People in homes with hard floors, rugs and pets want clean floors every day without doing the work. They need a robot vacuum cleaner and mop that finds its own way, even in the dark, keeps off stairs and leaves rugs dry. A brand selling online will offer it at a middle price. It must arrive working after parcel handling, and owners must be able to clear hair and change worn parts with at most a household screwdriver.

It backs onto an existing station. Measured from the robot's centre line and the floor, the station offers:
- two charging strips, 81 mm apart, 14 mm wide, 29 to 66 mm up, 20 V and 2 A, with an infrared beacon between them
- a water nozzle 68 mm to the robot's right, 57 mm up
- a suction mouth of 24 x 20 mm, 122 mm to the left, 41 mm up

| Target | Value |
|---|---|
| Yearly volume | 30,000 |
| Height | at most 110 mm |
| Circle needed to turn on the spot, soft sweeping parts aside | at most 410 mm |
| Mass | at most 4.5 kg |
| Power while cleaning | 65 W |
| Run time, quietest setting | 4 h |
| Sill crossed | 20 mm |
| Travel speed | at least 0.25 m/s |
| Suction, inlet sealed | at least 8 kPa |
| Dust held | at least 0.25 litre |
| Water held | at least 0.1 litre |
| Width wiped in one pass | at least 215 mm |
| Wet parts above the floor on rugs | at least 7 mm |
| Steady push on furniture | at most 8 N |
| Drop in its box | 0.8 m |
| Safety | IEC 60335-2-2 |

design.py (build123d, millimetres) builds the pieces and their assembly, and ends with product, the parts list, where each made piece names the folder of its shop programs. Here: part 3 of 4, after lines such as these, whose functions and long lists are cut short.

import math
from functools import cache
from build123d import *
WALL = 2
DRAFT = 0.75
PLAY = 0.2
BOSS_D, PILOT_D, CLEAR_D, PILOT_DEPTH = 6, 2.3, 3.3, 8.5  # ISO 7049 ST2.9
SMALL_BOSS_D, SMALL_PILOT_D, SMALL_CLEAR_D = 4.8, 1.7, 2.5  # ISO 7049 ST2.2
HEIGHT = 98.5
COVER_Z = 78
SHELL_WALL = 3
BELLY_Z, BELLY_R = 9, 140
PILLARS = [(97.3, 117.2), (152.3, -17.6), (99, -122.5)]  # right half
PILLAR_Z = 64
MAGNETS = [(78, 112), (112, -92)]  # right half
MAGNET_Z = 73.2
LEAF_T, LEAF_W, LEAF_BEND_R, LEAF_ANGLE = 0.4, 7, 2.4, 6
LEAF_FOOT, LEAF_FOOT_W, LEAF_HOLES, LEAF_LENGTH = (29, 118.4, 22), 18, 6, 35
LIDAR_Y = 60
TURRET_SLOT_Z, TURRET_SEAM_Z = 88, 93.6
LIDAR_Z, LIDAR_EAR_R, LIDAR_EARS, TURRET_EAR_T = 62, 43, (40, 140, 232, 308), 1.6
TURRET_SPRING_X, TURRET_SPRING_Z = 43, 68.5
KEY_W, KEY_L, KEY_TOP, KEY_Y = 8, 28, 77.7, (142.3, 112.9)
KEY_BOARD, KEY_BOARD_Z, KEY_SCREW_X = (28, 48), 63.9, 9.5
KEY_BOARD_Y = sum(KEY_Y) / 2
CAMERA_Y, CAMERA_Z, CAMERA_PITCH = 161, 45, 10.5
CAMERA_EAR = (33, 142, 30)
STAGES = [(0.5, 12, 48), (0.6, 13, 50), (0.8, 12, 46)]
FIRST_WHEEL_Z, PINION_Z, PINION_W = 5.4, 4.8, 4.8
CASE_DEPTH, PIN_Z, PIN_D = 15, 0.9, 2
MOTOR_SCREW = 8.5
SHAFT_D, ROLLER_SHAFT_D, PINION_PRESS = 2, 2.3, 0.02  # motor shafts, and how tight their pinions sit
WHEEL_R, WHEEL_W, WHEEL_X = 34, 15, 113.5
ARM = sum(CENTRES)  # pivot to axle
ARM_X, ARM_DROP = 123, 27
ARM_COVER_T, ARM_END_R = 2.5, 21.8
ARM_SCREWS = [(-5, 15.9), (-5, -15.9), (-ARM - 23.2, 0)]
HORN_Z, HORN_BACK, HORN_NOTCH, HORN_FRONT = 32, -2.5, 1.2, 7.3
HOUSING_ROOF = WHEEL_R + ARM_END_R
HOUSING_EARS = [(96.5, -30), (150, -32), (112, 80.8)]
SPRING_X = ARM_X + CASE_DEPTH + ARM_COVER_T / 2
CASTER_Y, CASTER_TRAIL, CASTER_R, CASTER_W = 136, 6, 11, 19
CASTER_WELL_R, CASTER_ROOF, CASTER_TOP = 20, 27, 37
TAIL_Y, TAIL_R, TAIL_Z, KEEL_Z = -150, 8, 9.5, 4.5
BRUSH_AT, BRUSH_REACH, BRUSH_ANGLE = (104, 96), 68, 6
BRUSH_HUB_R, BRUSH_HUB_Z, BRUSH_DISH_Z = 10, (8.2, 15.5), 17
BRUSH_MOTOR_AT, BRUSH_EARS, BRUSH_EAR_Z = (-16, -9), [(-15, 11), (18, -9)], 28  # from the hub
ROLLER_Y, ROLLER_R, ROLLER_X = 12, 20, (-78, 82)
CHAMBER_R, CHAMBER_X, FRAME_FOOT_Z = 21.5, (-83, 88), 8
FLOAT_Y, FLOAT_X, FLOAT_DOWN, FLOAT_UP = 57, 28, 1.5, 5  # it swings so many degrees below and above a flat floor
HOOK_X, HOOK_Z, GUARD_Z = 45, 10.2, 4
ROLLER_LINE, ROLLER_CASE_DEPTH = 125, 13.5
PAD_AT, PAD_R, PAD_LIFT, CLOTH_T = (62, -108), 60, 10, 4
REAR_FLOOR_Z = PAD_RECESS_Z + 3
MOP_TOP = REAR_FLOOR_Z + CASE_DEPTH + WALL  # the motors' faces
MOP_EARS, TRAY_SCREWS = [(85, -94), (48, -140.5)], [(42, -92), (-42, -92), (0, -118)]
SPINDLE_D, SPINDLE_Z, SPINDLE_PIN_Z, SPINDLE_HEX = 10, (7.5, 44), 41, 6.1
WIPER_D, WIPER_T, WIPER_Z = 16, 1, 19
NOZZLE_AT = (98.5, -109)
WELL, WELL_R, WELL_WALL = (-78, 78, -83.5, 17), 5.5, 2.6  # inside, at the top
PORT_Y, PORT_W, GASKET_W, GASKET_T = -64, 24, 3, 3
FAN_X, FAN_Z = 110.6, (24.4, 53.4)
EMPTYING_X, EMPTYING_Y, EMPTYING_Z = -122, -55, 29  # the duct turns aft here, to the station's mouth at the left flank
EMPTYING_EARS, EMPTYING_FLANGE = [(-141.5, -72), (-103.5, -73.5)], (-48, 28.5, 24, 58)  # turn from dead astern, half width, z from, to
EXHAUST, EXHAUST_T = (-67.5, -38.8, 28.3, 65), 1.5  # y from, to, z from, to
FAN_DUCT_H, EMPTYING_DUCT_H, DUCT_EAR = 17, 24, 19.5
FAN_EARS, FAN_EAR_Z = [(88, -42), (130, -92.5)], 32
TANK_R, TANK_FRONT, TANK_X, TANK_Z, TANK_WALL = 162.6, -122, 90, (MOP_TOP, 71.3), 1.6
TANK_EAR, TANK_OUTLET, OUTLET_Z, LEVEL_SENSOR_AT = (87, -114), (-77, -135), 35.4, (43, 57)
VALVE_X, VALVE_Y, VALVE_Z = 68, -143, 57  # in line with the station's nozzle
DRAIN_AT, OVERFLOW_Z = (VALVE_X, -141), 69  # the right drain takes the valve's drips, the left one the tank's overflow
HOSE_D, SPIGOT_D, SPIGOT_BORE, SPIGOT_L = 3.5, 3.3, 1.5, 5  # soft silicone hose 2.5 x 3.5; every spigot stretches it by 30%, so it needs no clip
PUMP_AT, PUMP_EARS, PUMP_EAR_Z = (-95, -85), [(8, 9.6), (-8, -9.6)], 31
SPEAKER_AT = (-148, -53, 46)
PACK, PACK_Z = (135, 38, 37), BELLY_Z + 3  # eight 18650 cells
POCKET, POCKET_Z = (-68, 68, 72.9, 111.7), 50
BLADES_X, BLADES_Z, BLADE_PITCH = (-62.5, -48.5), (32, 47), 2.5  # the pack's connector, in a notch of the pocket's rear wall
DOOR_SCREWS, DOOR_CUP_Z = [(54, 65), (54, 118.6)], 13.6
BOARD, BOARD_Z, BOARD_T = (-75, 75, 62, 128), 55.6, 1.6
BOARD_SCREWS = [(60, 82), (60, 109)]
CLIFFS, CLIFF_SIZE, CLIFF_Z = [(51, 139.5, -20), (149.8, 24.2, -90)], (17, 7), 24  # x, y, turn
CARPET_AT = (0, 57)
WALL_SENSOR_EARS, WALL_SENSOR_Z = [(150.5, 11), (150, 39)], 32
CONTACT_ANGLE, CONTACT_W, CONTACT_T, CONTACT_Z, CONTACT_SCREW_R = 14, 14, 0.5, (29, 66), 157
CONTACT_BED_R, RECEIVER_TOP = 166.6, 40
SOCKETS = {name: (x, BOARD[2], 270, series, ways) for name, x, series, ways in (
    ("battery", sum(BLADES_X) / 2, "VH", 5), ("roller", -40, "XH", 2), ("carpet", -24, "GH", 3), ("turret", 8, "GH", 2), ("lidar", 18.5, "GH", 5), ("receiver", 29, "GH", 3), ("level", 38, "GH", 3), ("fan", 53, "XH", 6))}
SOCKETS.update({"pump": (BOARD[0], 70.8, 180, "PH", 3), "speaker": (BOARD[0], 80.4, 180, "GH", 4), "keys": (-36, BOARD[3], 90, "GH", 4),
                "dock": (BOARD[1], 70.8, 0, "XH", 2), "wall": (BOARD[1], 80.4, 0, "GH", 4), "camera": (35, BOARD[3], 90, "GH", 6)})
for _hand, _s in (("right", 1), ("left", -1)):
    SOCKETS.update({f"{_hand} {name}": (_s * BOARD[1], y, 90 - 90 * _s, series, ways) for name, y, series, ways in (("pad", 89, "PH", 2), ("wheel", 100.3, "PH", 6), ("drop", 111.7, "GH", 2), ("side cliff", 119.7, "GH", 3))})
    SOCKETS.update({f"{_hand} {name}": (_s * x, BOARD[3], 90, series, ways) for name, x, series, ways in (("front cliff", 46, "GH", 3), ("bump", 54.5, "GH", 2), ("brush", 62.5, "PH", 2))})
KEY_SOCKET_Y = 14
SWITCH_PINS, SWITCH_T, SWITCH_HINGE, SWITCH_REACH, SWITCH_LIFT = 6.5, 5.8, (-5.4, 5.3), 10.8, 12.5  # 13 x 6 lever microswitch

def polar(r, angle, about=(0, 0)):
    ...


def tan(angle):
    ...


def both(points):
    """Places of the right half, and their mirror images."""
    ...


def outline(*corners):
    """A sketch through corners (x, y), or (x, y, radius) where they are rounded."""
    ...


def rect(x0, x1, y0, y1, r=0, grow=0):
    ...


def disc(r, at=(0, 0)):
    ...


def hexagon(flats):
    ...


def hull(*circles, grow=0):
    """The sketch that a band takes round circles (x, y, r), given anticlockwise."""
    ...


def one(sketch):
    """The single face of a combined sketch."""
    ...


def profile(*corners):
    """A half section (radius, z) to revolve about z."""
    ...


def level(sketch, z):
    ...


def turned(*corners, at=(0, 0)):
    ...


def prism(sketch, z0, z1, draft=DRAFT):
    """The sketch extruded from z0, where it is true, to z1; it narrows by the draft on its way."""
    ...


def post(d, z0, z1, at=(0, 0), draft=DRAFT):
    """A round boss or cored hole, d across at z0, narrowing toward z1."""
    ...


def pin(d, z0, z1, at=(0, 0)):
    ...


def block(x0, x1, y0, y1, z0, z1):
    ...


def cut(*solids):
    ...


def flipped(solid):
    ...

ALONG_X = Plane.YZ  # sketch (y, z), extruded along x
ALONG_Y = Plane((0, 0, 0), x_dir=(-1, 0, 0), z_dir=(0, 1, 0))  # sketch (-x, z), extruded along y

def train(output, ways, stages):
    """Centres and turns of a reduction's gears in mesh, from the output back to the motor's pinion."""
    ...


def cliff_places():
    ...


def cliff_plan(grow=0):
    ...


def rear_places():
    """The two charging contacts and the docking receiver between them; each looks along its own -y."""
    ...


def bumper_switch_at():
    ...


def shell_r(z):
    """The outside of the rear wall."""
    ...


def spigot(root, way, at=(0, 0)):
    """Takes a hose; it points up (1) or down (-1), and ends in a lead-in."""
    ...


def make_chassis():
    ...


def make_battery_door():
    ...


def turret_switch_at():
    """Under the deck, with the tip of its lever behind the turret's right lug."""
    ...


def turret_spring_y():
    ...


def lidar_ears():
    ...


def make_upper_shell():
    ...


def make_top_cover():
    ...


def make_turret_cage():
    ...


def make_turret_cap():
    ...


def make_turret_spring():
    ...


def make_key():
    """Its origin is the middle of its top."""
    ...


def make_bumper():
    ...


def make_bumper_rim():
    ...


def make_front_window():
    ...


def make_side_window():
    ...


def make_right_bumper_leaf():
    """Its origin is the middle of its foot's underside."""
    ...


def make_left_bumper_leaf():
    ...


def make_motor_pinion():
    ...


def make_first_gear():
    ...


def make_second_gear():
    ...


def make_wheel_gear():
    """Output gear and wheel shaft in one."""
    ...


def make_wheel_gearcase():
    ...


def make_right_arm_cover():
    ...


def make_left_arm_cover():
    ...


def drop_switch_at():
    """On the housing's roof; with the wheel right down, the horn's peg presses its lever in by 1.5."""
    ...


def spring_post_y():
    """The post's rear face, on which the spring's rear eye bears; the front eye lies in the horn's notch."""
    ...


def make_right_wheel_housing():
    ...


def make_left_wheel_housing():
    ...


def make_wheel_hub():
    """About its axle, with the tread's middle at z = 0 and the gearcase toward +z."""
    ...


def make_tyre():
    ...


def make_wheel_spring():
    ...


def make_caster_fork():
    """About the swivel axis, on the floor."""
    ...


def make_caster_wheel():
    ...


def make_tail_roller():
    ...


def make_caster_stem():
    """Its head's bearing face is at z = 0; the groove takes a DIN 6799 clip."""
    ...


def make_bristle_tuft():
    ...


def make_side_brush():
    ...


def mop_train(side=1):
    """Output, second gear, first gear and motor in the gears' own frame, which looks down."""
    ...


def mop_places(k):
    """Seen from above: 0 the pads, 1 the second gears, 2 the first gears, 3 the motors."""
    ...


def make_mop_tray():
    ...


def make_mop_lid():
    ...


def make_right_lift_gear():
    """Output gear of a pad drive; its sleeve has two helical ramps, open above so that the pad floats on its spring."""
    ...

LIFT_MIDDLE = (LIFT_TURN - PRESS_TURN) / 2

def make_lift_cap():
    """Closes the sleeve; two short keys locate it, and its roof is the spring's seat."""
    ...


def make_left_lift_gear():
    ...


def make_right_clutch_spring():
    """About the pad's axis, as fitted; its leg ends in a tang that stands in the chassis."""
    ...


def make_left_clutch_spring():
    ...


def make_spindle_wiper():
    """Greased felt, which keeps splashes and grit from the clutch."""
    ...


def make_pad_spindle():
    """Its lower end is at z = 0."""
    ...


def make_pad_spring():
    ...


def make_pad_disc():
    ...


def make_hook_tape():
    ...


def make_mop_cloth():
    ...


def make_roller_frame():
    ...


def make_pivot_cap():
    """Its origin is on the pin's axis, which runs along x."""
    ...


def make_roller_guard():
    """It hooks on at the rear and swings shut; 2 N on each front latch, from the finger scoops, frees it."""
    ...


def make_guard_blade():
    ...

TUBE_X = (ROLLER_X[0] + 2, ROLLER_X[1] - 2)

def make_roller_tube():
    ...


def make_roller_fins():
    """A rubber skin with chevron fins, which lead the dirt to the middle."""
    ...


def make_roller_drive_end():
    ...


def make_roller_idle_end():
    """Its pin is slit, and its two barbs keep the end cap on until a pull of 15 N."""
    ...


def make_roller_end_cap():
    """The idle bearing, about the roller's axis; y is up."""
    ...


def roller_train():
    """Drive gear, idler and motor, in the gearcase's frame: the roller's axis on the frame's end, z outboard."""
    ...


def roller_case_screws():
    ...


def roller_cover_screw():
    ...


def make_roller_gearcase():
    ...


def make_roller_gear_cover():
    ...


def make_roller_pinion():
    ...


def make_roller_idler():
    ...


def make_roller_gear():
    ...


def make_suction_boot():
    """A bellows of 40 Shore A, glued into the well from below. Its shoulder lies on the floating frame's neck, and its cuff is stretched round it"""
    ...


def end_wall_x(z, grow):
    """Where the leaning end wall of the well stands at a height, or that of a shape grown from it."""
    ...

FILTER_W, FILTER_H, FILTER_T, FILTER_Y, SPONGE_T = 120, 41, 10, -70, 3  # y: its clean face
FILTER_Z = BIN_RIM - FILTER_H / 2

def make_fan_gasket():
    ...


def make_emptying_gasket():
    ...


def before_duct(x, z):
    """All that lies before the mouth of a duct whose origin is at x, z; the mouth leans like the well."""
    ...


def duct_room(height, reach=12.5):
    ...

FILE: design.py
def make_fan_duct():
    """Leads from the well to a hole in its own floor, whose middle is its origin."""
    half = PORT_W / 2
    with BuildPart() as duct:
        add(prism(outline((-30, -half - 3.4), (14.5, -half - 2, 3), (14.5, half + 2, 3), (-30, half + 3.4)), 0, FAN_DUCT_H))
        extrude(hull((0, -DUCT_EAR, 3), (0, DUCT_EAR, 3)), amount=WALL, dir=(0, 0, 1))
        cut(before_duct(FAN_X, FAN_Z[1]), duct_room(FAN_DUCT_H), pin(21, -1, 3), *[pin(SMALL_CLEAR_D, -1, 3, (0, s * DUCT_EAR)) for s in (1, -1)])
    return duct.part


def emptying_rooms():
    """The emptying duct's two legs, each with what lies before its mouth: from the well, and out through the rear wall."""
    x, y, z, half = EMPTYING_X, EMPTYING_Y, EMPTYING_Z, PORT_W / 2
    aft = ALONG_Y * prism(rect(-x - half, -x + half, z + 1.8, z + EMPTYING_DUCT_H - 1.8, 1.5), -130, y + half, 0.5)
    outside = block(x - 40, x + 35, -200, y - 25, 0, 90) - turned((0, 0), (shell_r(0), 0), (shell_r(90), 90), (0, 90))
    start = x + half + 0.5
    across = Pos(start, y, z) * flipped(before_duct(-start, z).fuse(duct_room(EMPTYING_DUCT_H, 1.6)))
    return across - aft, aft + outside


def make_emptying_duct():
    """Its flange fills a notch in the rear wall, so that the station seals on one unbroken face."""
    x, y, z, half = EMPTYING_X, EMPTYING_Y, EMPTYING_Z, PORT_W / 2 + 2.1
    turn, wide, z0, z1 = EMPTYING_FLANGE
    with BuildPart() as duct:
        add(prism(outline((-WELL[1], y + half + 1.3), (x - half, y + half - 0.3, 3), (x - half, -135), (x + half, -135), (x + half, y - half - 0.3, 2), (-WELL[1], y - half - 1.3)), z, z + EMPTYING_DUCT_H))
        add([prism(hull((*ear, 3), (ear[0] + math.copysign(6, x - ear[0]), ear[1], 3)), z, z + WALL, 0) for ear in EMPTYING_EARS])
        wall, plan = shell_r(z) - SHELL_WALL, rect(-wide, wide, -175, -150)
        add(turned((wall + 0.1, z0), (170, z0), (170, z1), (wall + 0.4, z1), (wall, z)) & (Rot(0, 0, turn) * (prism(plan, z, z1) + prism(plan, z, z0))))
        cut(*emptying_rooms(), *[pin(SMALL_CLEAR_D, z - 1, z + 3, p) for p in EMPTYING_EARS])
    return duct.part


def make_exhaust_duct():
    """A rubber funnel from the fan's outlet; its lip lies against the shell, round the grille."""
    x, y0, y1 = FAN_X + FAN_OUTLET[0], PORT_Y + FAN_OUTLET[1], PORT_Y + FAN_OUTLET[2]
    with BuildPart() as duct:
        add(ALONG_X * prism(rect(*EXHAUST, 3), x, 165))
        cut(ALONG_X * prism(rect(*EXHAUST, 1.4, -1.6), x + EXHAUST_T, 165, -DRAFT), block(x - 1, x + 2, y0 + WALL, y1 - WALL, FAN_Z[0] + 11, FAN_Z[1] - WALL))
        add(turned((0, 0), (shell_r(0) - SHELL_WALL + 0.3, 0), (shell_r(90) - SHELL_WALL + 0.3, 90), (0, 90)), mode=Mode.INTERSECT)
    return duct.part


def make_fan_cradle():
    """A rubber cup that the fan's motor stands in."""
    with BuildPart() as cradle:
        revolve(profile((8, REAR_FLOOR_Z), (24.6, REAR_FLOOR_Z), (24.9, FAN_EAR_Z), (19.2, FAN_EAR_Z), (19, FAN_Z[0]), (8, FAN_Z[0])), Axis.Z)
    return cradle.part


def make_exhaust_foam():
    with BuildPart() as foam:
        extrude(rect(-11.5, 11.5, -11, 11, 1), amount=4, dir=(0, 0, 1))
    return foam.part


def make_pack_pad():
    with BuildPart() as pad:
        extrude(rect(-50, 50, -11, 11, 2), amount=1.5, dir=(0, 0, 1))
    return pad.part


def tank_plan(grow=0):
    """At the right its rear wall has a flat, square to the station's nozzle."""
    step = VALVE_X - 7
    plan = one((disc(TANK_R + grow) & rect(-TANK_X, TANK_X, -200, TANK_FRONT, 0, grow)) - rect(step, 120, -220, VALVE_Y, 0, -grow))
    hollow = lambda v: math.dist((v.X, v.Y), (step + grow, VALVE_Y - grow)) < 0.01
    plan = plan.fillet_2d(3.5 + grow, [v for v in plan.vertices() if not hollow(v)])
    return plan.fillet_2d(0.6 - grow, [v for v in plan.vertices() if hollow(v)])


def tank_lean(z):
    """How far its walls have leaned in at a height."""
    return (z - TANK_Z[0] - TANK_WALL) * tan(DRAFT)


def valve_hole(reach):
    return ALONG_Y * pin(7, -reach, VALVE_Y + 4, (-VALVE_X, VALVE_Z))


def make_water_tank():
    """Holds 0.14 litres; it is open below until its floor is welded on."""
    z0, z1 = TANK_Z[0] + TANK_WALL, TANK_Z[1]
    with BuildPart() as tank:
        add(prism(tank_plan(), z0, z1))
        cut(prism(tank_plan(-TANK_WALL), z0, z1 - TANK_WALL), valve_hole(150))
    return tank.part


def make_tank_floor():
    z0, z1 = TANK_Z[0], TANK_Z[0] + TANK_WALL
    (x, y), drain = TANK_EAR, both([DRAIN_AT])[1]
    with BuildPart() as floor:
        extrude(level(one(tank_plan() + [hull((s * x, y, 4), (s * (x - 7), TANK_FRONT - 6, 5.5)) for s in (1, -1)]), z0), amount=TANK_WALL, dir=(0, 0, 1))
        add(prism(tank_plan(-TANK_WALL - 0.1) - tank_plan(-TANK_WALL - 1.2), z1, z1 + 1.5, 0))  # tongue beside the weld
        add([spigot(OUTLET_Z + SPIGOT_L, -1, TANK_OUTLET), post(6, z1, OVERFLOW_Z, drain, 0.5), post(6, z0, z0 - 3, drain)])  # outlet; standpipe that vents it and leads its overflow out of the robot
        add([post(9.6, z0, z1 + 2.7, p, 3) for p in both(MOP_EARS[1:])])  # domes over the mop lid's screws
        cut(*[post(6.6, z0, z0 + 2.7, p, 3) for p in both(MOP_EARS[1:])])
        cut(pin(SPIGOT_BORE, 30, 50, TANK_OUTLET), post(3.7, z0 - 3, OVERFLOW_Z, drain, 0.5), *[pin(CLEAR_D, 30, 50, p) for p in both([TANK_EAR])])
    return floor.part


# ---------------------------------------------------------------- contacts and boards

CONTACT_REACH = CONTACT_BED_R + 0.1 + CONTACT_T - CONTACT_SCREW_R


def make_charging_contact():
    """Its origin is under its screw; its face looks along -y."""
    t, top = CONTACT_T, CONTACT_Z[1] - CONTACT_Z[0]
    with BuildPart() as contact:
        extrude(ALONG_X * outline((4.5, 0), (-CONTACT_REACH, 0, 2 * t), (-CONTACT_REACH, top), (t - CONTACT_REACH, top), (t - CONTACT_REACH, t, t), (4.5, t)), amount=CONTACT_W / 2, both=True)
        cut(pin(SMALL_CLEAR_D, -1, 1), pin(1.5, -1, 1, (4.5, 2)))  # screw, and the eye that its lead is soldered in
    return contact.part


def make_main_board():
    with BuildPart() as board:
        extrude(rect(*BOARD, 4), amount=BOARD_T, dir=(0, 0, 1))
        with Locations(*[(x, y, BOARD_T) for x, y in both(BOARD_SCREWS)]):
            Hole(1.35, BOARD_T)
    return board.part


def make_key_board():
    with BuildPart() as board:
        with BuildSketch():
            RectangleRounded(*KEY_BOARD, 2)
            with Locations((KEY_SCREW_X, 0), (-KEY_SCREW_X, 0)):
                Circle(1.35, mode=Mode.SUBTRACT)
        extrude(amount=BOARD_T)
    return board.part


# ---------------------------------------------------------------- bought parts

def make_screw(d, length, head_d, head_h, tapping=True):
    """Pan head with a cross recess."""
    tip = [(0.1 * d, -length), (d / 2, 0.8 * d - length)] if tapping else [(0.38 * d, -length), (d / 2, 0.12 * d - length)]
    with BuildPart() as screw:
        revolve(profile((0, -length), *tip, (d / 2, 0), (head_d / 2, 0), (head_d / 2, 0.55 * head_h), (0.32 * head_d, head_h), (0, head_h)), Axis.Z)
        cut(*[Rot(0, 0, a) * block(-0.26 * head_d, 0.26 * head_d, -0.3, 0.3, 0.45 * head_h, head_h) for a in (0, 90)])
    return screw.part


def make_round(d, length, bevel=0.2):
    """Dowel pins and disc magnets."""
    with BuildPart() as part:
        Cylinder(d / 2, length, align=(Align.CENTER, Align.CENTER, Align.MIN))
        chamfer(part.edges().filter_by(GeomType.CIRCLE), bevel)
    return part.part


def make_spring_pin():
    """ISO 8752 2 x 16, as fitted; its slot faces along x."""
    with BuildPart() as tube:
        Cylinder(PIN_D / 2, 16, align=(Align.CENTER, Align.CENTER, Align.MIN))
        chamfer(tube.edges().filter_by(GeomType.CIRCLE), 0.2)
        cut(pin(PIN_D - 0.8, 0, 16), block(0, PIN_D, -0.12, 0.12, 0, 16))
    return tube.part


def make_caster_axle():
    """Pressed into its wheel; its ends turn in the cheeks."""
    return make_round(3, 24, 0.3)


def make_bearing_ring(inner):
    """6800: 10 x 19 x 5."""
    with BuildPart() as ring:
        revolve(profile(*([(5, 0), (6.45, 0), (6.45, 5), (5, 5)] if inner else [(6.5, 0.3), (8.1, 0.3), (8.1, 0), (9.2, 0), (9.5, 0.3), (9.5, 4.7), (9.2, 5), (8.1, 5), (8.1, 4.7), (6.5, 4.7)])), Axis.Z)
    return ring.part


def make_e_clip():
    with BuildPart() as clip:
        extrude(one(disc(4.5) - disc(2) - outline((0, 0), (6, -3.6), (6, 3.6))), amount=0.7, dir=(0, 0, 1))
    return clip.part


def make_motor_can(d, length, boss_d, shaft_d, pitch, thread, encoder=False, boss_h=1.7, tabs=3):
    """Its face is at z = 0 and its threads lie along x."""
    with BuildPart() as can:
        revolve(profile((0, -length), (d / 2 - 0.4, -length), (d / 2 - 0.4, 2 - length), (d / 2, 2 - length), (d / 2, 0, 0.8), (boss_d / 2, 0), (boss_d / 2, boss_h), (0, boss_h)), Axis.Z)
        add([block(-1, 1, s * (d / 2 - 4) - 0.25, s * (d / 2 - 4) + 0.25, -length - tabs, -length) for s in (1, -1)])  # terminals
        if encoder:
            add([pin(d - 1.4, -length - 3, -length - 1.8), pin(12, -length - 5.8, -length - 3)])  # Hall board, and the guard over its magnet
        cut(pin(shaft_d + 0.1, -length - 6, 2), pin(d - 6, 3 - length, -5), *[pin(thread, -3.5, 0, (s * pitch, 0)) for s in (1, -1)])
    return can.part


def make_motor_rotor(d, length, shaft_d, shaft_l, knurled=False):
    """Armature and shaft. The pinion is pressed on with an anvil under the shaft's tail, which spares the bearings."""
    with BuildPart() as rotor:
        add([pin(shaft_d, -length, shaft_l), pin(d - 6.6, 3.2 - length, -5.2)])
        if knurled:
            add(pin(shaft_d + PINION_PRESS, shaft_l - PINION_W, shaft_l))
    return rotor.part


def make_brush_gearmotor():
    """About its output, at the height at which it sits."""
    z0, z1 = BRUSH_DISH_Z + WALL + 0.3, BRUSH_EAR_Z + WALL
    with BuildPart() as case:
        extrude(level(hull((0, 0, 13), (*BRUSH_MOTOR_AT, 12.6)), z0), amount=z1 - z0, dir=(0, 0, 1))
        add([prism(hull((x, y, 3.5), (x / 2, y / 2, 4)), BRUSH_EAR_Z, z1, 0) for x, y in BRUSH_EARS])
        add([pin(24.4, z1, z1 + 18, BRUSH_MOTOR_AT), pin(6, z1 + 18, z1 + 19, BRUSH_MOTOR_AT), pin(10.6, BRUSH_DISH_Z, z0), pin(9, z1, z1 + 1.5)])
        cut(pin(7.1, 10, z1 - 2), pin(20, z0 + 2, z0 + 6.2), *[pin(CLEAR_D, 20, 40, p) for p in BRUSH_EARS])
    return case.part


def make_left_brush_gearmotor():
    with BuildPart() as case:
        add(make_brush_gearmotor())
        mirror(about=Plane.YZ, mode=Mode.REPLACE)
    return case.part


def make_brush_output():
    z = BRUSH_HUB_Z[1]
    with BuildPart() as shaft:
        add([pin(7, z, BRUSH_EAR_Z - 0.1), pin(19, BRUSH_DISH_Z + 4.4, BRUSH_DISH_Z + 8.4), prism(hexagon(5.5), z, z - 3.6, 0.5)])
        cut(pin(SMALL_PILOT_D, z - 4, z + 3))
    return shaft.part


LIDAR_MOTOR = (45, -15)


def make_lidar_base():
    z = LIDAR_Z
    with BuildPart() as base:
        add([pin(70, z, z + 9), prism(hull((0, 0, 20), (*LIDAR_MOTOR, 12)), z, z + WALL, 0), pin(24, z - 12.5, z, LIDAR_MOTOR)])
        add([Rot(0, 0, a) * prism(hull((LIDAR_EAR_R, 0, 3.8), (30, 0, 5)), z, z + WALL, 0) for a in LIDAR_EARS])
        cut(pin(30.2, z + 2, z + 10), pin(48, z + 3, z + 6.2), *[pin(CLEAR_D, z, z + 3, polar(LIDAR_EAR_R, a)) for a in LIDAR_EARS])
    return base.part


def make_lidar_head():
    z = LIDAR_Z
    with BuildPart() as head:
        revolve(profile((0, z + 2.1), (15, z + 2.1), (15, z + 3.1), (23.5, z + 3.1), (23.5, z + 6.1), (15, z + 6.1), (15, z + 9.6), (31, z + 9.6), (31, z + 12), (28.5, z + 12), (28.5, HEIGHT - 6.5, 2), (0, HEIGHT - 6.5)), Axis.Z)
        cut(*[ALONG_Y * pin(d, 22, 40, (x, (COVER_Z + TURRET_SLOT_Z) / 2)) for x, d in ((-12, 6), (11, 8))])  # laser and receiver
    return head.part


FAN_OUTLET = (35, 0, 24)  # x, y from, to


def make_fan_housing():
    z0, z1 = FAN_Z
    x, y0, y1 = FAN_OUTLET
    with BuildPart() as fan:
        add([prism(hull((0, 0, 25), (3, -4, 26)), z0 + 9, z1, 0), pin(38, z0, z0 + 9), block(0, x, y0, y1, z0 + 9, z1)])
        add([prism(hull((ex - FAN_X, ey - PORT_Y, 3.8), (0.6 * (ex - FAN_X), 0.6 * (ey - PORT_Y), 6)), FAN_EAR_Z, FAN_EAR_Z + WALL, 0) for ex, ey in FAN_EARS])
        cut(prism(hull((0, 0, 23), (3, -4, 24)), z0 + 11, z1 - 7, 0), block(0, x + 1, y0 + 2, y1 - 2, z0 + 11, z1 - 2), pin(21, z0 + 20, z1), pin(3.1, z0 + 2, z0 + 12), pin(20, z0 + 3, z0 + 8.2))
        cut(*[pin(SMALL_PILOT_D, z1 - 6, z1, (0, s * DUCT_EAR)) for s in (1, -1)], *[pin(CLEAR_D, 20, 40, (ex - FAN_X, ey - PORT_Y)) for ex, ey in FAN_EARS])
    return fan.part


def make_fan_impeller():
    z0, z1 = FAN_Z[0] + 12, FAN_Z[1] - 8
    with BuildPart() as wheel:
        add([pin(43, z0, z0 + 1.2), pin(3, FAN_Z[0] + 2.1, z0 + 4), pin(19, FAN_Z[0] + 3.1, FAN_Z[0] + 8.1), pin(43, z1 - 1, z1) - pin(21, z0, z1)])
        with PolarLocations(0, 9):
            add(prism(outline((8, 0), (15, 14.8), (14.2, 15.4), (7.2, 0.4)), z0 + 1, z1 - 0.5, 0))
    return wheel.part


PUMP_PORTS, PUMP_HEAD_R = [(275, 48), (262, 54), (340, 60)], 8.5  # way and height: inlet, left outlet, right outlet


def make_water_pump():
    with BuildPart() as pump:
        add([pin(15.5, REAR_FLOOR_Z + 2, 45), pin(2 * PUMP_HEAD_R, 45, 63), prism(hull(*[(x, y, 3.6) for x, y in PUMP_EARS]), PUMP_EAR_Z, PUMP_EAR_Z + WALL, 0)])
        add([Rot(0, 0, way) * (ALONG_X * spigot(PUMP_HEAD_R, 1, (0, z)).fuse(pin(SPIGOT_D + 0.1, 7, PUMP_HEAD_R, (0, z)))) for way, z in PUMP_PORTS])
        cut(*[pin(CLEAR_D, 20, 40, p) for p in PUMP_EARS])
    return pump.part


def make_level_sensor():
    """It feels the water through the tank's wall, on which its face z = 0 lies."""
    with BuildPart() as sensor:
        extrude(rect(-7, 7, -12, 12, 1.5), amount=3, dir=(0, 0, 1))
    return sensor.part


def make_refill_valve():
    """Sits in the tank's wall like a grommet, squeezed by 11%."""
    with BuildPart() as valve:
        revolve(profile((1, 1.2), (4.3, 1.2), (4.3, 0), (3.8, 0), (3.8, -1.8), (4.2, -1.8), (4.2, -2.2), (3.2, -4), (3.2, -7), (0, -8), (0, -4), (1, -3)), Axis.Z)
    return valve.part


def make_battery_pack():
    length, wide, high = PACK
    with BuildPart() as pack:
        extrude(ALONG_X * rect(-wide / 2, wide / 2, 0, high, 8), amount=length / 2, both=True)
        fillet(pack.faces().filter_by(Plane.YZ).edges(), 2)
    return pack.part


def make_pack_connector():
    (z0, z1), face, pack = BLADES_Z, POCKET[2] - PLAY, sum(POCKET[2:]) / 2 - PACK[1] / 2
    with BuildPart() as connector:
        add(prism(rect(*BLADES_X, 60, 80, 0, -0.1), z0, z1, -2) & block(-80, 0, face - 5.5, face, z0, z1))
        blade = outline((face, z0 + 1), (pack, z0 + 5), (pack, z0 + 7), (face, z0 + 9))
        add([ALONG_X * prism(blade, x - 0.5, x + 0.5, 0) for x in [sum(BLADES_X) / 2 + BLADE_PITCH * k for k in range(-2, 3)]])
    return connector.part


def make_hepa_filter():
    """Its clean side is +z; 38 pleats give 240 cm2 of paper"""
    pitch, rim = 3, 3
    with BuildPart() as pleats:
        extrude(rect(-FILTER_W / 2, FILTER_W / 2, -FILTER_H / 2, FILTER_H / 2), amount=FILTER_T, dir=(0, 0, 1))
        with GridLocations(pitch, 0, (FILTER_W - 2 * rim) // pitch, 1):
            add(Solid.extrude(Plane.XZ.offset(FILTER_H / 2 - rim) * outline((-1.2, FILTER_T), (0, 1), (1.2, FILTER_T)), (0, FILTER_H - 2 * rim, 0)), mode=Mode.SUBTRACT)
    return pleats.part


def make_front_module():
    """Camera between two line lasers; it looks along +y."""
    y, z0, z1 = CAMERA_Y, CAMERA_EAR[2], 60
    with BuildPart() as module:
        extrude(level(outline((-22, y), (22, y), (22, y - 14), (-22, y - 14)), z0), amount=z1 - z0, dir=(0, 0, 1))
        wing = outline((21, y - 1), (22, y - 1), (29, y - 6), (33.5, y - 3.8), (40, y - 4.8), (40, y - 14), (21, y - 14))
        add([prism(wing, z0 + 3, z1 - 2.5, 0), flipped(prism(wing, z0 + 3, z1 - 2.5, 0)), block(-44, 44, y - 14, y - 9.5, z0 - 1, z1 + 1.5) - block(-24, 24, 0, 170, 0, z0)])
        add([prism(hull((s * CAMERA_EAR[0], CAMERA_EAR[1], 3.8), (s * 24, y - 10, 4)), z0, z0 + WALL, 0) for s in (1, -1)])
        cut(ALONG_Y * prism(rect(-18, 18, CAMERA_Z - 9.9, CAMERA_Z + 9.9, 2.2), y - 1.5, y, 0), *[pin(CLEAR_D, 20, 40, p) for p in both([CAMERA_EAR[:2]])])
    return module.part


CAMERA_EYES = [(-CAMERA_PITCH, 0, 6), (0, 0, 6), (CAMERA_PITCH, 0, 6), (0, 6.2, 2.6)]


def make_module_face():
    with BuildPart() as face:
        extrude(one(rect(-17.7, 17.7, -9.6, 9.6, 2) - [disc(d / 2, (x, z)) for x, z, d in CAMERA_EYES]), amount=1.2, dir=(0, 0, 1))
    return face.part


def make_module_lens():
    with BuildPart() as lens:
        revolve(profile((0, 0), (3, 0), (3, 0.4), (1.6, 0.9), (0, 1)), Axis.Z)
    return lens.part


def make_wall_sensor():
    (x0, y0), (x1, y1) = WALL_SENSOR_EARS
    z = WALL_SENSOR_Z
    with BuildPart() as sensor:
        add([prism(hull((x0, y0, 3.1), (x1, y1, 3.1)), z, z + WALL, 0), prism(rect(147, 155, 15, 35.5, 1.5), z, 55, 0)])
        cut(*[ALONG_X * pin(5.5, 153, 160, (y, 48.5)) for y in (20.5, 30)], *[pin(CLEAR_D, 20, 40, p) for p in WALL_SENSOR_EARS])
    return sensor.part


def make_cliff_sensor():
    with BuildPart() as sensor:
        add([prism(cliff_plan(-0.1), CLIFF_Z, 14.5, 0.5), prism(cliff_plan(1.2), CLIFF_Z, CLIFF_Z + 1.6, 0)])
        cut(*[pin(4, 14, 15.5, (x, 0)) for x in (-4, 4)])
    return sensor.part


def make_carpet_sensor():
    with BuildPart() as sensor:
        add([post(11.8, 21, BELLY_Z, draft=0.5), pin(14, 21, 22.5)])
    return sensor.part


def make_dock_receiver():
    """Its origin is under its screw; it looks along -y."""
    reach = CONTACT_REACH + 7
    with BuildPart() as eye:
        add([block(-CONTACT_W / 2, CONTACT_W / 2, -reach, -5, 0, RECEIVER_TOP - CONTACT_Z[0]), prism(hull((0, 0, 3.2), (0, -7, 4)), 0, WALL, 0)])
        cut(pin(SMALL_CLEAR_D, -1, 3))
    return eye.part


def make_speaker():
    with BuildPart() as speaker:
        revolve(profile((0, 1.2), (9, 0.9), (12.5, 0), (14, 0), (14, 5), (0, 5)), Axis.Z)
    return speaker.part


def make_switch_case():
    """13 x 6 lever microswitch, lying on a broad side; its origin is between its holes, its lever toward +y."""
    with BuildPart() as case:
        extrude(rect(-6.4, 6.4, -1.5, 5, 0.4), amount=SWITCH_T, dir=(0, 0, 1))
        add([block(x - 0.25, x + 0.25, -5, -1.5, 2.3, 3.5) for x in (-5.08, 0, 5.08)])
        cut(*[pin(2, 0, SWITCH_T, (s * SWITCH_PINS / 2, 0)) for s in (1, -1)], pin(1.3, 1.2, 4.6, SWITCH_HINGE))
    return case.part


def make_switch_lever():
    """About its hinge, along +x."""
    with BuildPart() as lever:
        add([pin(1.2, 1.3, 4.5), block(0, SWITCH_REACH, -0.15, 0.15, 1.3, 4.5)])
    return lever.part


def make_tact_case():
    with BuildPart() as case:
        add(block(-3, 3, -3, 3, 0, 3.5))
        cut(pin(3.6, 2, 4))
    return case.part


def make_tact_button():
    with BuildPart() as button:
        add([pin(3.5, 2.3, 5.4), block(-1.2, 1.2, -1.2, 1.2, 5.4, 7.3)])
    return button.part


# ---------------------------------------------------------------- places

SIDES = (1, -1)  # right, left
OVER = Rot(180, 0, 0)
ARM_PLACES = [Location(Plane((s * ARM_X, ARM, WHEEL_R), x_dir=(0, s, 0), z_dir=(s, 0, 0))) for s in SIDES]  # the left one has its axle at +x
CASE_PLACES = [place * Rot(0, 0, 90 - 90 * s) for place, s in zip(ARM_PLACES, SIDES)]
MOP_PLACE = Pos(0, 0, MOP_TOP) * OVER
ROLLER_PLACE = Location(Plane((0, ROLLER_Y, ROLLER_R), x_dir=(0, 1, 0), z_dir=(1, 0, 0)))
ROLLER_CASE_PLACE = Location(Plane((CHAMBER_X[0], ROLLER_Y, ROLLER_R), x_dir=(0, -1, 0), z_dir=(-1, 0, 0)))
BRUSH_PLACES = [Pos(s * BRUSH_AT[0], BRUSH_AT[1]) * Rot(0, 0, 90 - s * (90 - BRUSH_ANGLE)) for s in SIDES]
PAD_PLACES = [Pos(x, y) for x, y in both([PAD_AT])]
FAN_DUCT_PLACE = Pos(FAN_X, PORT_Y, FAN_Z[1])
FILTER_PLACE = Pos(0, FILTER_Y, FILTER_Z) * Rot(90, 0, 0)  # on its clean face, looking aft
LEVEL_SENSOR_PLACE = Location(Plane((LEVEL_SENSOR_AT[0], TANK_FRONT - tank_lean(LEVEL_SENSOR_AT[1]), LEVEL_SENSOR_AT[1]), x_dir=(-1, 0, 0), z_dir=(0, 1, tan(DRAFT))))
CONTACT_PLACES = [place * Pos(0, -CONTACT_SCREW_R, CONTACT_Z[0]) for place in rear_places()[:2]]
RECEIVER_PLACE = Pos(0, 7 - CONTACT_SCREW_R, CONTACT_Z[0])
WHEEL_TRAIN = train((-ARM, 0), [0, 0, 0], STAGES)


def meshed(place, z=0):
    (x, y), turn = place
    return Pos(x, y, z) * Rot(0, 0, turn)


def gear_places(k, z=0):
    """Right wheel, left wheel, right pad, left pad; k counts from the output to the motor."""
    return [case * meshed(WHEEL_TRAIN[k], z) for case in CASE_PLACES] + [MOP_PLACE * meshed(mop_train(s)[k], z) for s in SIDES]


def handed(x, y, z, side, turn=0):
    """A microswitch of the right half, or the same one turned over for the left."""
    return Pos(side * x, y, z) * (Rot(0, 0, turn) if side > 0 else Pos(0, 0, SWITCH_T) * Rot(0, 180, 0) * Rot(0, 0, turn))


SWITCH_PLACES = [handed(*where, s) for where in (bumper_switch_at(), drop_switch_at()) for s in SIDES] + [Pos(*turret_switch_at()) * handed(0, 0, 0, -1)]
LEVER_PLACES = [place * Pos(*SWITCH_HINGE) * Rot(0, 0, SWITCH_LIFT) for place in SWITCH_PLACES]


def on_end_wall(side, z, grow):
    """At its port in a leaning end wall of the bin's well, or of a shape grown from it, looking outward."""
    return Location(Plane((side * end_wall_x(z, grow), PORT_Y if side > 0 else EMPTYING_Y, z), x_dir=(0, side, 0), z_dir=(side, 0, -tan(1))))


def at(points, z, turn=Rot(0, 0, 0)):
    return [Pos(p[0], p[1], z) * turn for p in points]


# ---------------------------------------------------------------- leads and hoses

LEAD_Z = BOARD_Z + BOARD_T + 2.1  # middle of the sockets' mouths
LANE_X = 83  # between the bin's well and the fan
ROOF_Z = HOUSING_ROOF + WALL  # of the wheel housings, which the leads lie on
BEND = 3.4  # radius, in diameters
COLOURS = ("red", "black", "yellow", "white", "blue", "green")


def lead(cores, d, *corners, ends_on="frame", bend=0, finish=None):
    """A bundle of cores, each d across, along straight runs that are rounded at the corners."""
    corners = [Vector(c) for c in corners]
    ways = [(b - a).normalized() for a, b in zip(corners, corners[1:])]
    spread = 0 if cores == 1 else 0.51 * d / math.sin(math.pi / cores)
    radius = bend or BEND * d + spread
    across = ways[0].cross(Vector(0, 0, 1) if abs(ways[0].Z) < 0.9 else Vector(0, 1, 0)).normalized()
    points = [(corners[0], ways[0], across)]
    for corner, before, after in zip(corners[1:], ways, ways[1:]):
        angle = before.get_angle(after)
        back = radius * tan(angle / 2)
        points.append((corner - before * back, before, across))
        across = across.rotate(Axis((0, 0, 0), before.cross(after)), angle)
        points.append((corner + after * back, after, across))
    points.append((corners[-1], ways[-1], across))
    points = [p for k, p in enumerate(points) if k in (0, len(points) - 1) or min((p[0] - q[0]).length for q in (points[k - 1], points[-1])) > 1]
    bodies = ["frame"] * (len(points) - 2) + [ends_on] * 2  # the last bend hangs free, and takes up a joint's travel
    return [{"d": d, "finish": finish or f"{COLOURS[k]} rubber",
             "through": [[body, [round(v, 2) for v in p + across * u + way.cross(across) * w], [round(v, 3) for v in way]] for body, (p, way, across) in zip(bodies, points)]}
            for k, (u, w) in enumerate(polar(spread, 360 * k / cores) for k in range(cores))]


def plug(name, out, aside=0):
    """A lead's start in its socket of the main board, and its first corner."""
    x, y, way = SOCKETS[name][:3]
    start = (x, y + aside) if way % 180 == 0 else (x + aside, y)
    return (*start, LEAD_Z), (*polar(out, way, start), LEAD_Z)

def all_leads():
    signal, small, motor, power, pack = 0.8, 1, 1.2, 1.4, 1.8  # over the insulation: 28, 26, 24, 22 and 18 AWG
    pad_end = mop_places(3)[0][0] + 1, mop_places(3)[0][1] + 12.5, MOP_TOP + 24.3
    (bx, by, bz), (dx, dy, dz), (tx, ty, tz), (_, fy, _), (_, cy, _) = bumper_switch_at(), drop_switch_at(), turret_switch_at(), *CLIFFS
    hall_x, brush_x, brush_y = ARM_X - 33.2, BRUSH_AT[0] + BRUSH_MOTOR_AT[0], BRUSH_AT[1] + BRUSH_MOTOR_AT[1]
    low, over, high = ROOF_Z + 1.3, ROOF_Z + 7.1, ROOF_Z + 9.9  # on the wheel housing, and in two layers over its switch
    leads = []
    for hand, s in (("right", 1), ("left", -1)):
        def side(*corners):
            return [(s * x, y, z) for x, y, z in corners]
        cliff_x = SOCKETS["right front cliff"][0]
        leads += [lead(6, small, *plug(f"{hand} wheel", hall_x - BOARD[1]), *side((hall_x, 82, 66), (hall_x, ARM, 66), (hall_x, ARM, WHEEL_R + 11.5)), ends_on=f"{hand} arm", bend=11),
                  lead(2, signal, *plug(f"{hand} drop", 9), *side((100, 98, over), (dx, 62, over), (dx, dy - 3.5, over), (dx, dy - 3.5, dz + 3.5))),
                  lead(2, small, *plug(f"{hand} brush", 6), *side((76, 134, 54), (brush_x - 4, 108, 49.2), (brush_x - 4, brush_y + 6, 49.2))),
                  lead(3, signal, *plug(f"{hand} front cliff", fy + 1.7 - BOARD[3]), *side((cliff_x, fy + 1.7, CLIFF_Z + 1.6))),
                  lead(2, signal, *plug(f"{hand} bump", 7), *side((64, 135, 48), (bx, by - 3.5, 42), (bx, by - 3.5, bz + 3.5))),
                  lead(3, signal, *plug(f"{hand} side cliff", 8), *side((102, 101, over), (133.5, 63, over), (133.5, 32, over), (133.5, 16, low), (133.5, -6, low), (150, -6, low),
                                                                        (146.2, 0, CLIFF_Z + 2.6), (146.2, cy - 5, CLIFF_Z + 2.6)))]
    battery_x, key_y, (px, py) = SOCKETS["battery"][0], KEY_BOARD_Y + KEY_SOCKET_Y, PUMP_AT
    level_end = tuple((LEVEL_SENSOR_PLACE * Pos(0, -7.5, 3)).position)
    leads += [lead(5, pack, *plug("battery", 7.8), (battery_x, BOARD[2] - 7.8, 42), (battery_x, POCKET[2] - PLAY - 5.5, 42)),
              lead(2, power, *plug("roller", 7), (-28, 48, 54), (-28, 29.4, 45), (-40.2, 29.4, 45), ends_on="roller frame", bend=8.5),
              lead(3, signal, *plug("carpet", 6), (*CARPET_AT, 42), (*CARPET_AT, 22.5)),
              # the leads of lidar, turret switch and keys lie in loops of 100, so the upper shell lifts far enough to unplug them
              lead(5, signal, *plug("lidar", 8), (-12, 52, 54), (-12, 34, 54), (20, 34, 57), (24, LIDAR_Y + LIDAR_MOTOR[1], 57), (LIDAR_MOTOR[0] - 12, LIDAR_Y + LIDAR_MOTOR[1], 57)),
              lead(2, signal, *plug("turret", 5), (-17, 55, 59.3), (-17, 28, 52), (tx, 26, 52), (tx, 26, tz + 2.9), (tx, ty - 5, tz + 2.9)),
              lead(4, signal, *plug("keys", 6), (-36, 134, 42), (-10, 132, 42), (-10, key_y, 42), (-26, key_y, 42), (-26, key_y, KEY_BOARD_Z - 1.9), (-KEY_BOARD[0] / 2, key_y, KEY_BOARD_Z - 1.9)),
              lead(6, signal, *plug("camera", 6), (35, 141, 53), (35, CAMERA_Y - 14, 53)),
              lead(3, signal, *plug("wall", 22), (112, 74, high), (131, 52, high), (131, 30, high), (131, 14, low), (131, -9, low), (152.5, -9, low), (152, 3, 50), (152, 15, 50)),
              lead(6, motor, *plug("fan", 6.5), (70, 55.5, 58), (82, 40, 59.5), (FAN_X - 18, 24, 56), (FAN_X - 18, -22, 52), (FAN_X - 18, -32, 46), (FAN_X - 18, PORT_Y + 17.4, 46)),
              lead(2, motor, *plug("right pad", 6), (81, 78, 64), (81, 50, 64), (LANE_X, 20, 64), (LANE_X, -18, 64), (LANE_X, -38, 49.5), (LANE_X, pad_end[1], 49.5), (50, *pad_end[1:]), pad_end),
              lead(3, signal, *plug("level", 4.2), (38, 57.8, 47.5), (70, 39.5, 47.5), (LANE_X, 26, 52.4), (LANE_X, 0, 52.4), (LANE_X, -18, 46), (LANE_X, -89, 46), (level_end[0], -89, level_end[2]), level_end),
              lead(2, motor, *plug("left pad", 22), (-112, 80, high), (-132.4, 54, high), (-132.4, -8, high), (-127, -48, high), (-96, -70, high), (-84, -88.6, pad_end[2]), (-50, -88.6, pad_end[2]), (-30, *pad_end[1:]), (-pad_end[0], *pad_end[1:])),
              lead(2, small, *plug("pump", 22), (-110, 66, high), (-126.8, 48, high), (-126.8, 30, high), (-126.8, 10, 63), (-126.8, -42, 63), (-108, -62, 60), (px, py + 12.2, 58), (px, py + 12.2, 40), (px, py + 7.75, 40)),
              lead(2, signal, *plug("speaker", 22), (-111, 73, high), (-129.6, 51, high), (-129.6, 30, high), (-129.6, 10, 63), (-131, -38, 61), (-134, SPEAKER_AT[1], 56.5), (SPEAKER_AT[0] + 5, SPEAKER_AT[1], 55))]
    # round the fan and under the tank: right contact, receiver, left contact
    eyes = [tuple((place * Pos(4.5, 2, CONTACT_T + 0.7)).position) for place in CONTACT_PLACES]
    runs = [(1, power, "red rubber", [*plug("dock", 5, -1.25), (80, 50, 50), (LANE_X + 3, 34, 50)], [(50, -149.3, eyes[0][2]), eyes[0]]),
            (3, signal, None, [*plug("receiver", 5), (29, 57, 43), (70, 37, 44.5), (LANE_X, 25, 49.6)], [(50, -147, 35), (30, -145, 35), (20, -158, 35), (CONTACT_W / 2, -158, 35)]),
            (1, power, "black rubber", [*plug("dock", 6.5, 1.25), (82, 50, 53), (LANE_X + 3, 34, 53)], [(50, -147, 38), (-8, -142, 36), eyes[1]])]
    for k, (cores, d, finish, start, end) in enumerate(runs):
        z = 32 + 3 * k
        drop = [(LANE_X + 3, 1, start[-1][2]), (LANE_X + 3, -15 - k, z), (LANE_X, -30, z)] if cores == 1 else [(LANE_X, 0, 49.6), (LANE_X, -15, z)]
        leads.append(lead(cores, d, *start, *drop, (LANE_X, -76, z), (92.3, -90, z), (92.3, -116, z), (80, -128.5, z), (58, -133, z), (56.5, -143, z), *end, finish=finish))
    # water: tank to pump, and pump to the nozzle over each pad; each silicone hose is pushed over its spigots, and drawn to their tips
    tip = PUMP_HEAD_R + SPIGOT_L
    inlet, left, right = [[(*polar(r, way, PUMP_AT), z) for r in (tip, tip + 10.7)] for way, z in PUMP_PORTS]
    (x, y), top, floor = NOZZLE_AT, REAR_FLOOR_Z + SPIGOT_L, REAR_FLOOR_Z + HOSE_D / 2
    hoses = [[(*TANK_OUTLET, OUTLET_Z), (*TANK_OUTLET, floor), (-90.2, -124.6, floor), (*inlet[1][:2], floor), *inlet[::-1]], [left[0], (-x, y, left[0][2]), (-x, y, top)],
             [*right, (-56, -93.6, 68), (80, -91.6, 68), (x, y, 68), (x, y, top)]]
    return [core for bundle in leads + [lead(1, HOSE_D, *hose, bend=3.03 * HOSE_D, finish="clear") for hose in hoses] for core in bundle]


if __name__ == "__main__":
    screw, long_screw, case_screw, small_screw = make_screw(2.9, 9.5, 5.5, 2.4), make_screw(2.9, 13, 5.5, 2.4), make_screw(2.9, 22, 5.5, 2.4), make_screw(2.2, 6.5, 4.2, 1.8)
    arm_screw, motor_screw, roller_motor_screw = make_screw(2.2, 9.5, 4.2, 1.8), make_screw(3, 5, 5.6, 2.4, False), make_screw(2.5, 5, 5, 2.1, False)
    dowel, magnet, socket_magnet, stem_magnet = make_round(PIN_D, 16), make_round(6, 2), make_round(6, 3), make_round(4, 2)
    inner_ring, outer_ring = make_bearing_ring(True), make_bearing_ring(False)
    wheel_motor, wheel_rotor = make_motor_can(24.4, 30.8, 6.4, SHAFT_D, MOTOR_SCREW, 3, True), make_motor_rotor(24.4, 30.8, SHAFT_D, 9.6, True)
    pad_motor, pad_rotor = make_motor_can(33, 22.5, 6.4, SHAFT_D, MOTOR_SCREW, 3), make_motor_rotor(33, 22.5, SHAFT_D, 9.6, True)
    pinion, first_gear, second_gear, wheel_gear = make_motor_pinion(), make_first_gear(), make_second_gear(), make_wheel_gear()
    hub, tyre, wheel_spring, pad_spring = make_wheel_hub(), make_tyre(), make_wheel_spring(), make_pad_spring()
    brush, tuft, brush_output = make_side_brush(), make_bristle_tuft(), make_brush_output()
    spindle, pad_disc, tape, cloth, wiper, lift_cap = make_pad_spindle(), make_pad_disc(), make_hook_tape(), make_mop_cloth(), make_spindle_wiper(), make_lift_cap()
    key, tact_case, tact_button, switch_case, switch_lever = make_key(), make_tact_case(), make_tact_button(), make_switch_case(), make_switch_lever()
    fan_gasket, emptying_gasket, spring_pin, turret_spring, axle = make_fan_gasket(), make_emptying_gasket(), make_spring_pin(), make_turret_spring(), make_caster_axle()
    contact, pivot_cap, cliff_sensor, lens = make_charging_contact(), make_pivot_cap(), make_cliff_sensor(), make_module_lens()
    wheel_places = [case * Pos(-ARM, 0, WHEEL_X - ARM_X) for case in CASE_PLACES]
    bearing_places = [case * Pos(-ARM, 0, -3) for case in CASE_PLACES] + [ROLLER_CASE_PLACE * Pos(0, 0, -3)]
    pad_motor_places = [MOP_PLACE * Pos(*mop_train(s)[3][0]) for s in SIDES]
    roller_gears = roller_train()
    roller_motor_place = ROLLER_CASE_PLACE * Pos(*roller_gears[2][0]) * Rot(0, 0, ROLLER_LINE + 90)
    key_switch_places = at([(0, y) for y in KEY_Y], KEY_BOARD_Z + BOARD_T)
    face_place = Location(ALONG_Y) * Pos(0, CAMERA_Z, CAMERA_Y - 1.5)
    assembly = Compound(children=[
        make_chassis(),  # Chassis-1
        make_upper_shell(),  # Upper shell-1
        *[place * screw for place in at(both(PILLARS), PILLAR_Z - WALL, OVER)],  # Shell screw
        make_top_cover(),  # Top cover-1
        *[place * magnet for place in at(both(MAGNETS), MAGNET_Z)],  # Cover magnet
        *[place * magnet for place in at(both(MAGNETS), MAGNET_Z - 2)],  # Deck magnet
        make_battery_door(),  # Battery door-1
        *[place * screw for place in at(both(DOOR_SCREWS), DOOR_CUP_Z - WALL, OVER)],  # Door screw
        Pos(0, sum(POCKET[2:]) / 2, PACK_Z) * make_battery_pack(),  # Battery pack-1
        Pos(0, sum(POCKET[2:]) / 2, POCKET_Z - 1.5) * make_pack_pad(),  # Pack pad-1
        make_pack_connector(),  # Pack connector-1
        make_bumper(),  # Bumper-1
        make_bumper_rim(),  # Bumper rim-1
        make_front_window(),  # Front window-1
        make_side_window(),  # Side window-1
        Pos(*LEAF_FOOT) * make_right_bumper_leaf(),  # Right bumper leaf-1
        Pos(*both([LEAF_FOOT])[1]) * make_left_bumper_leaf(),  # Left bumper leaf-1
        *[place * small_screw for place in at(both([(LEAF_FOOT[0] + LEAF_HOLES, LEAF_FOOT[1])]), LEAF_FOOT[2] + LEAF_T)],  # Leaf screw
        *[place * switch_case for place in SWITCH_PLACES],  # Microswitch
        *[place * switch_lever for place in LEVER_PLACES],  # Microswitch lever
        Pos(0, LIDAR_Y) * make_turret_cage(),  # Turret cage-1
        Pos(0, LIDAR_Y) * make_turret_cap(),  # Turret cap-1
        *[Pos(s * TURRET_SPRING_X, turret_spring_y(), TURRET_SPRING_Z) * Rot(-90, 0, 0) * turret_spring for s in SIDES],  # Turret spring
        Pos(0, LIDAR_Y) * make_lidar_base(),  # Lidar base-1
        Pos(0, LIDAR_Y) * Rot(0, 0, 180) * make_lidar_head(),  # Lidar head-1
        *[place * screw for place in at(lidar_ears(), LIDAR_Z, OVER)],  # Lidar screw
        *[Pos(0, y, KEY_TOP) * key for y in KEY_Y],  # Key
        *[place * tact_case for place in key_switch_places],  # Key switch
        *[place * tact_button for place in key_switch_places],  # Key switch button
        Pos(0, KEY_BOARD_Y, KEY_BOARD_Z) * make_key_board(),  # Key board-1
        *[place * small_screw for place in at(both([(KEY_SCREW_X, KEY_BOARD_Y)]), KEY_BOARD_Z, OVER)],  # Key board screw
        Pos(0, 0, BOARD_Z) * make_main_board(),  # Main board-1
        *[place * small_screw for place in at(both(BOARD_SCREWS), BOARD_Z + BOARD_T)],  # Board screw
        make_front_module(),  # Front module-1
        face_place * make_module_face(),  # Module face-1
        *[face_place * Pos(x, z) * lens for x, z, d in CAMERA_EYES[:3]],  # Module lens
        *[place * screw for place in at(both([CAMERA_EAR]), CAMERA_EAR[2] + WALL)],  # Module screw
        make_wall_sensor(),  # Wall sensor-1
        *[place * screw for place in at(WALL_SENSOR_EARS, WALL_SENSOR_Z + WALL)],  # Sensor screw
        *[place * cliff_sensor for place in cliff_places()],  # Cliff sensor
        Pos(*CARPET_AT) * make_carpet_sensor(),  # Carpet sensor-1
        Pos(*SPEAKER_AT) * Rot(0, 90, 0) * make_speaker(),  # Speaker-1
        *[place * contact for place in CONTACT_PLACES],  # Charging contact
        *[place * Pos(0, 0, CONTACT_T) * small_screw for place in CONTACT_PLACES],  # Contact screw
        RECEIVER_PLACE * make_dock_receiver(),  # Dock receiver-1
        RECEIVER_PLACE * Pos(0, 0, WALL) * small_screw,  # Receiver screw-1
        make_right_wheel_housing(),  # Right wheel housing-1
        make_left_wheel_housing(),  # Left wheel housing-1
        *[place * screw for place in at(both(HOUSING_EARS), WHEEL_R + WALL)],  # Housing screw
        *[place * make_wheel_gearcase() for place in CASE_PLACES],  # Wheel gearcase
        ARM_PLACES[0] * make_right_arm_cover(),  # Right arm cover-1
        ARM_PLACES[1] * make_left_arm_cover(),  # Left arm cover-1
        *[case * place * arm_screw for case in CASE_PLACES for place in at(ARM_SCREWS, CASE_DEPTH + ARM_COVER_T)],  # Arm screw
        *[case * Rot(0, 0, 90) * wheel_motor for case in CASE_PLACES],  # Wheel motor
        *[case * wheel_rotor for case in CASE_PLACES],  # Wheel motor rotor
        *[place * pad_motor for place in pad_motor_places],  # Pad motor
        *[place * pad_rotor for place in pad_motor_places],  # Pad motor rotor
        *[place * Pos(s * MOTOR_SCREW, 0, WALL) * motor_screw for place in [case * Rot(0, 0, 90) for case in CASE_PLACES] + pad_motor_places for s in SIDES],  # Motor screw
        *[place * pinion for place in gear_places(3, PINION_Z)],  # Motor pinion
        *[place * first_gear for place in gear_places(2)],  # First gear
        *[place * second_gear for place in gear_places(1)],  # Second gear
        *[place * dowel for pair in zip(gear_places(2, PIN_Z), gear_places(1, PIN_Z)) for place in pair],  # Gear pin
        *[place * wheel_gear for place in gear_places(0)[:2]],  # Wheel gear
        *[place * inner_ring for place in bearing_places],  # Bearing inner ring
        *[place * outer_ring for place in bearing_places],  # Bearing outer ring
        *[place * hub for place in wheel_places],  # Wheel hub
        *[place * tyre for place in wheel_places],  # Tyre
        *[case * Pos(-ARM, 0, -13) * OVER * screw for case in CASE_PLACES],  # Wheel screw
        *[Pos(s * SPRING_X, spring_post_y(), WHEEL_R + HORN_Z) * Rot(-90, 0, 0) * wheel_spring for s in SIDES],  # Wheel spring
        Pos(0, CASTER_Y) * make_caster_fork(),  # Caster fork-1
        Pos(0, CASTER_Y, CASTER_ROOF - 0.8 - WALL) * make_caster_stem(),  # Caster stem-1
        Pos(0, CASTER_Y, CASTER_TOP + PLAY) * make_e_clip(),  # Caster clip-1
        Pos(0, CASTER_Y - CASTER_TRAIL, CASTER_R) * Rot(0, 90, 0) * make_caster_wheel(),  # Caster wheel-1
        Pos(-12, CASTER_Y - CASTER_TRAIL, CASTER_R) * Rot(0, 90, 0) * axle,  # Caster axle-1
        Pos(0, TAIL_Y, TAIL_Z) * Rot(0, 90, 0) * make_tail_roller(),  # Tail roller-1
        Pos(-12, TAIL_Y, TAIL_Z) * Rot(0, 90, 0) * axle,  # Caster axle-2
        Pos(*BRUSH_AT) * make_brush_gearmotor(),  # Right brush gearmotor-1
        Pos(*both([BRUSH_AT])[1]) * make_left_brush_gearmotor(),  # Left brush gearmotor-1
        BRUSH_PLACES[0] * brush_output,  # Right brush shaft-1
        BRUSH_PLACES[1] * brush_output,  # Left brush shaft-1
        *[place * screw for place in at(both([(BRUSH_AT[0] + x, BRUSH_AT[1] + y) for x, y in BRUSH_EARS]), BRUSH_EAR_Z + WALL)],  # Gearmotor screw
        *[place * brush for place in BRUSH_PLACES],  # Side brush
        *[place * Rot(0, 0, 120 * k) * tuft for place in BRUSH_PLACES for k in range(3)],  # Bristle tuft
        *[place * Pos(0, 0, BRUSH_HUB_Z[0] + 1.9) * OVER * small_screw for place in BRUSH_PLACES],  # Brush screw
        make_roller_frame(),  # Roller frame-1
        *[place * pivot_cap for place in at(both([(FLOAT_X + 8, FLOAT_Y)]), ROLLER_R)],  # Pivot cap
        *[place * small_screw for place in at(both([(FLOAT_X + 8, FLOAT_Y + s * 7) for s in SIDES]), ROLLER_R + WALL)],  # Cap screw
        make_suction_boot(),  # Suction boot-1
        make_roller_guard(),  # Roller guard-1
        Pos(0, ROLLER_Y - 19.5, GUARD_Z - 3) * make_guard_blade(),  # Guard blade-1
        ROLLER_PLACE * make_roller_tube(),  # Roller tube-1
        ROLLER_PLACE * make_roller_fins(),  # Roller fins-1
        ROLLER_PLACE * Pos(0, 0, TUBE_X[0]) * OVER * make_roller_drive_end(),  # Roller drive end-1
        ROLLER_PLACE * Pos(0, 0, TUBE_X[1]) * make_roller_idle_end(),  # Roller idle end-1
        ROLLER_PLACE * Pos(0, 0, ROLLER_X[1] + 1) * make_roller_end_cap(),  # Roller end cap-1
        ROLLER_CASE_PLACE * make_roller_gearcase(),  # Roller gearcase-1
        ROLLER_CASE_PLACE * make_roller_gear_cover(),  # Roller gear cover-1
        *[ROLLER_CASE_PLACE * place * case_screw for place in at(roller_case_screws(), ROLLER_CASE_DEPTH + WALL)],  # Gearcase screw
        ROLLER_CASE_PLACE * Pos(*roller_cover_screw(), ROLLER_CASE_DEPTH + WALL) * small_screw,  # Gear cover screw-1
        roller_motor_place * make_motor_can(27.7, 37.8, 10, ROLLER_SHAFT_D, 8, 2.5, boss_h=2, tabs=5),  # Roller motor-1
        roller_motor_place * make_motor_rotor(27.7, 37.8, ROLLER_SHAFT_D, 12),  # Roller motor rotor-1
        *[roller_motor_place * Pos(s * 8, 0, WALL) * roller_motor_screw for s in SIDES],  # Roller motor screw
        ROLLER_CASE_PLACE * meshed(roller_gears[2], 12 - PINION_W) * make_roller_pinion(),  # Roller pinion-1
        ROLLER_CASE_PLACE * meshed(roller_gears[1]) * make_roller_idler(),  # Roller idler-1
        ROLLER_CASE_PLACE * meshed(roller_gears[1]) * make_round(PIN_D, 14),  # Idler pin-1
        ROLLER_CASE_PLACE * make_roller_gear(),  # Roller gear-1
        make_mop_tray(),  # Mop tray-1
        make_mop_lid(),  # Mop lid-1
        *[place * small_screw for place in at(TRAY_SCREWS, MOP_TOP)],  # Tray screw
        *[place * long_screw for place in at(both(MOP_EARS), MOP_TOP)],  # Mop screw
        PAD_PLACES[0] * make_right_lift_gear(),  # Right lift gear-1
        PAD_PLACES[1] * make_left_lift_gear(),  # Left lift gear-1
        *[place * Rot(0, 0, s * LIFT_MIDDLE) * lift_cap for place, s in zip(PAD_PLACES, SIDES)],  # Lift cap
        *[place * Pos(0, 0, SPINDLE_Z[0]) * spindle for place in PAD_PLACES],  # Pad spindle
        *[place * Pos(-8, 0, SPINDLE_PIN_Z) * Rot(0, 90, 0) * spring_pin for place in PAD_PLACES],  # Cross pin
        *[place * Pos(0, 0, SPINDLE_Z[1]) * pad_spring for place in PAD_PLACES],  # Pad spring
        PAD_PLACES[0] * make_right_clutch_spring(),  # Right clutch spring-1
        PAD_PLACES[1] * make_left_clutch_spring(),  # Left clutch spring-1
        *[place * Pos(0, 0, WIPER_Z) * wiper for place in PAD_PLACES],  # Spindle wiper
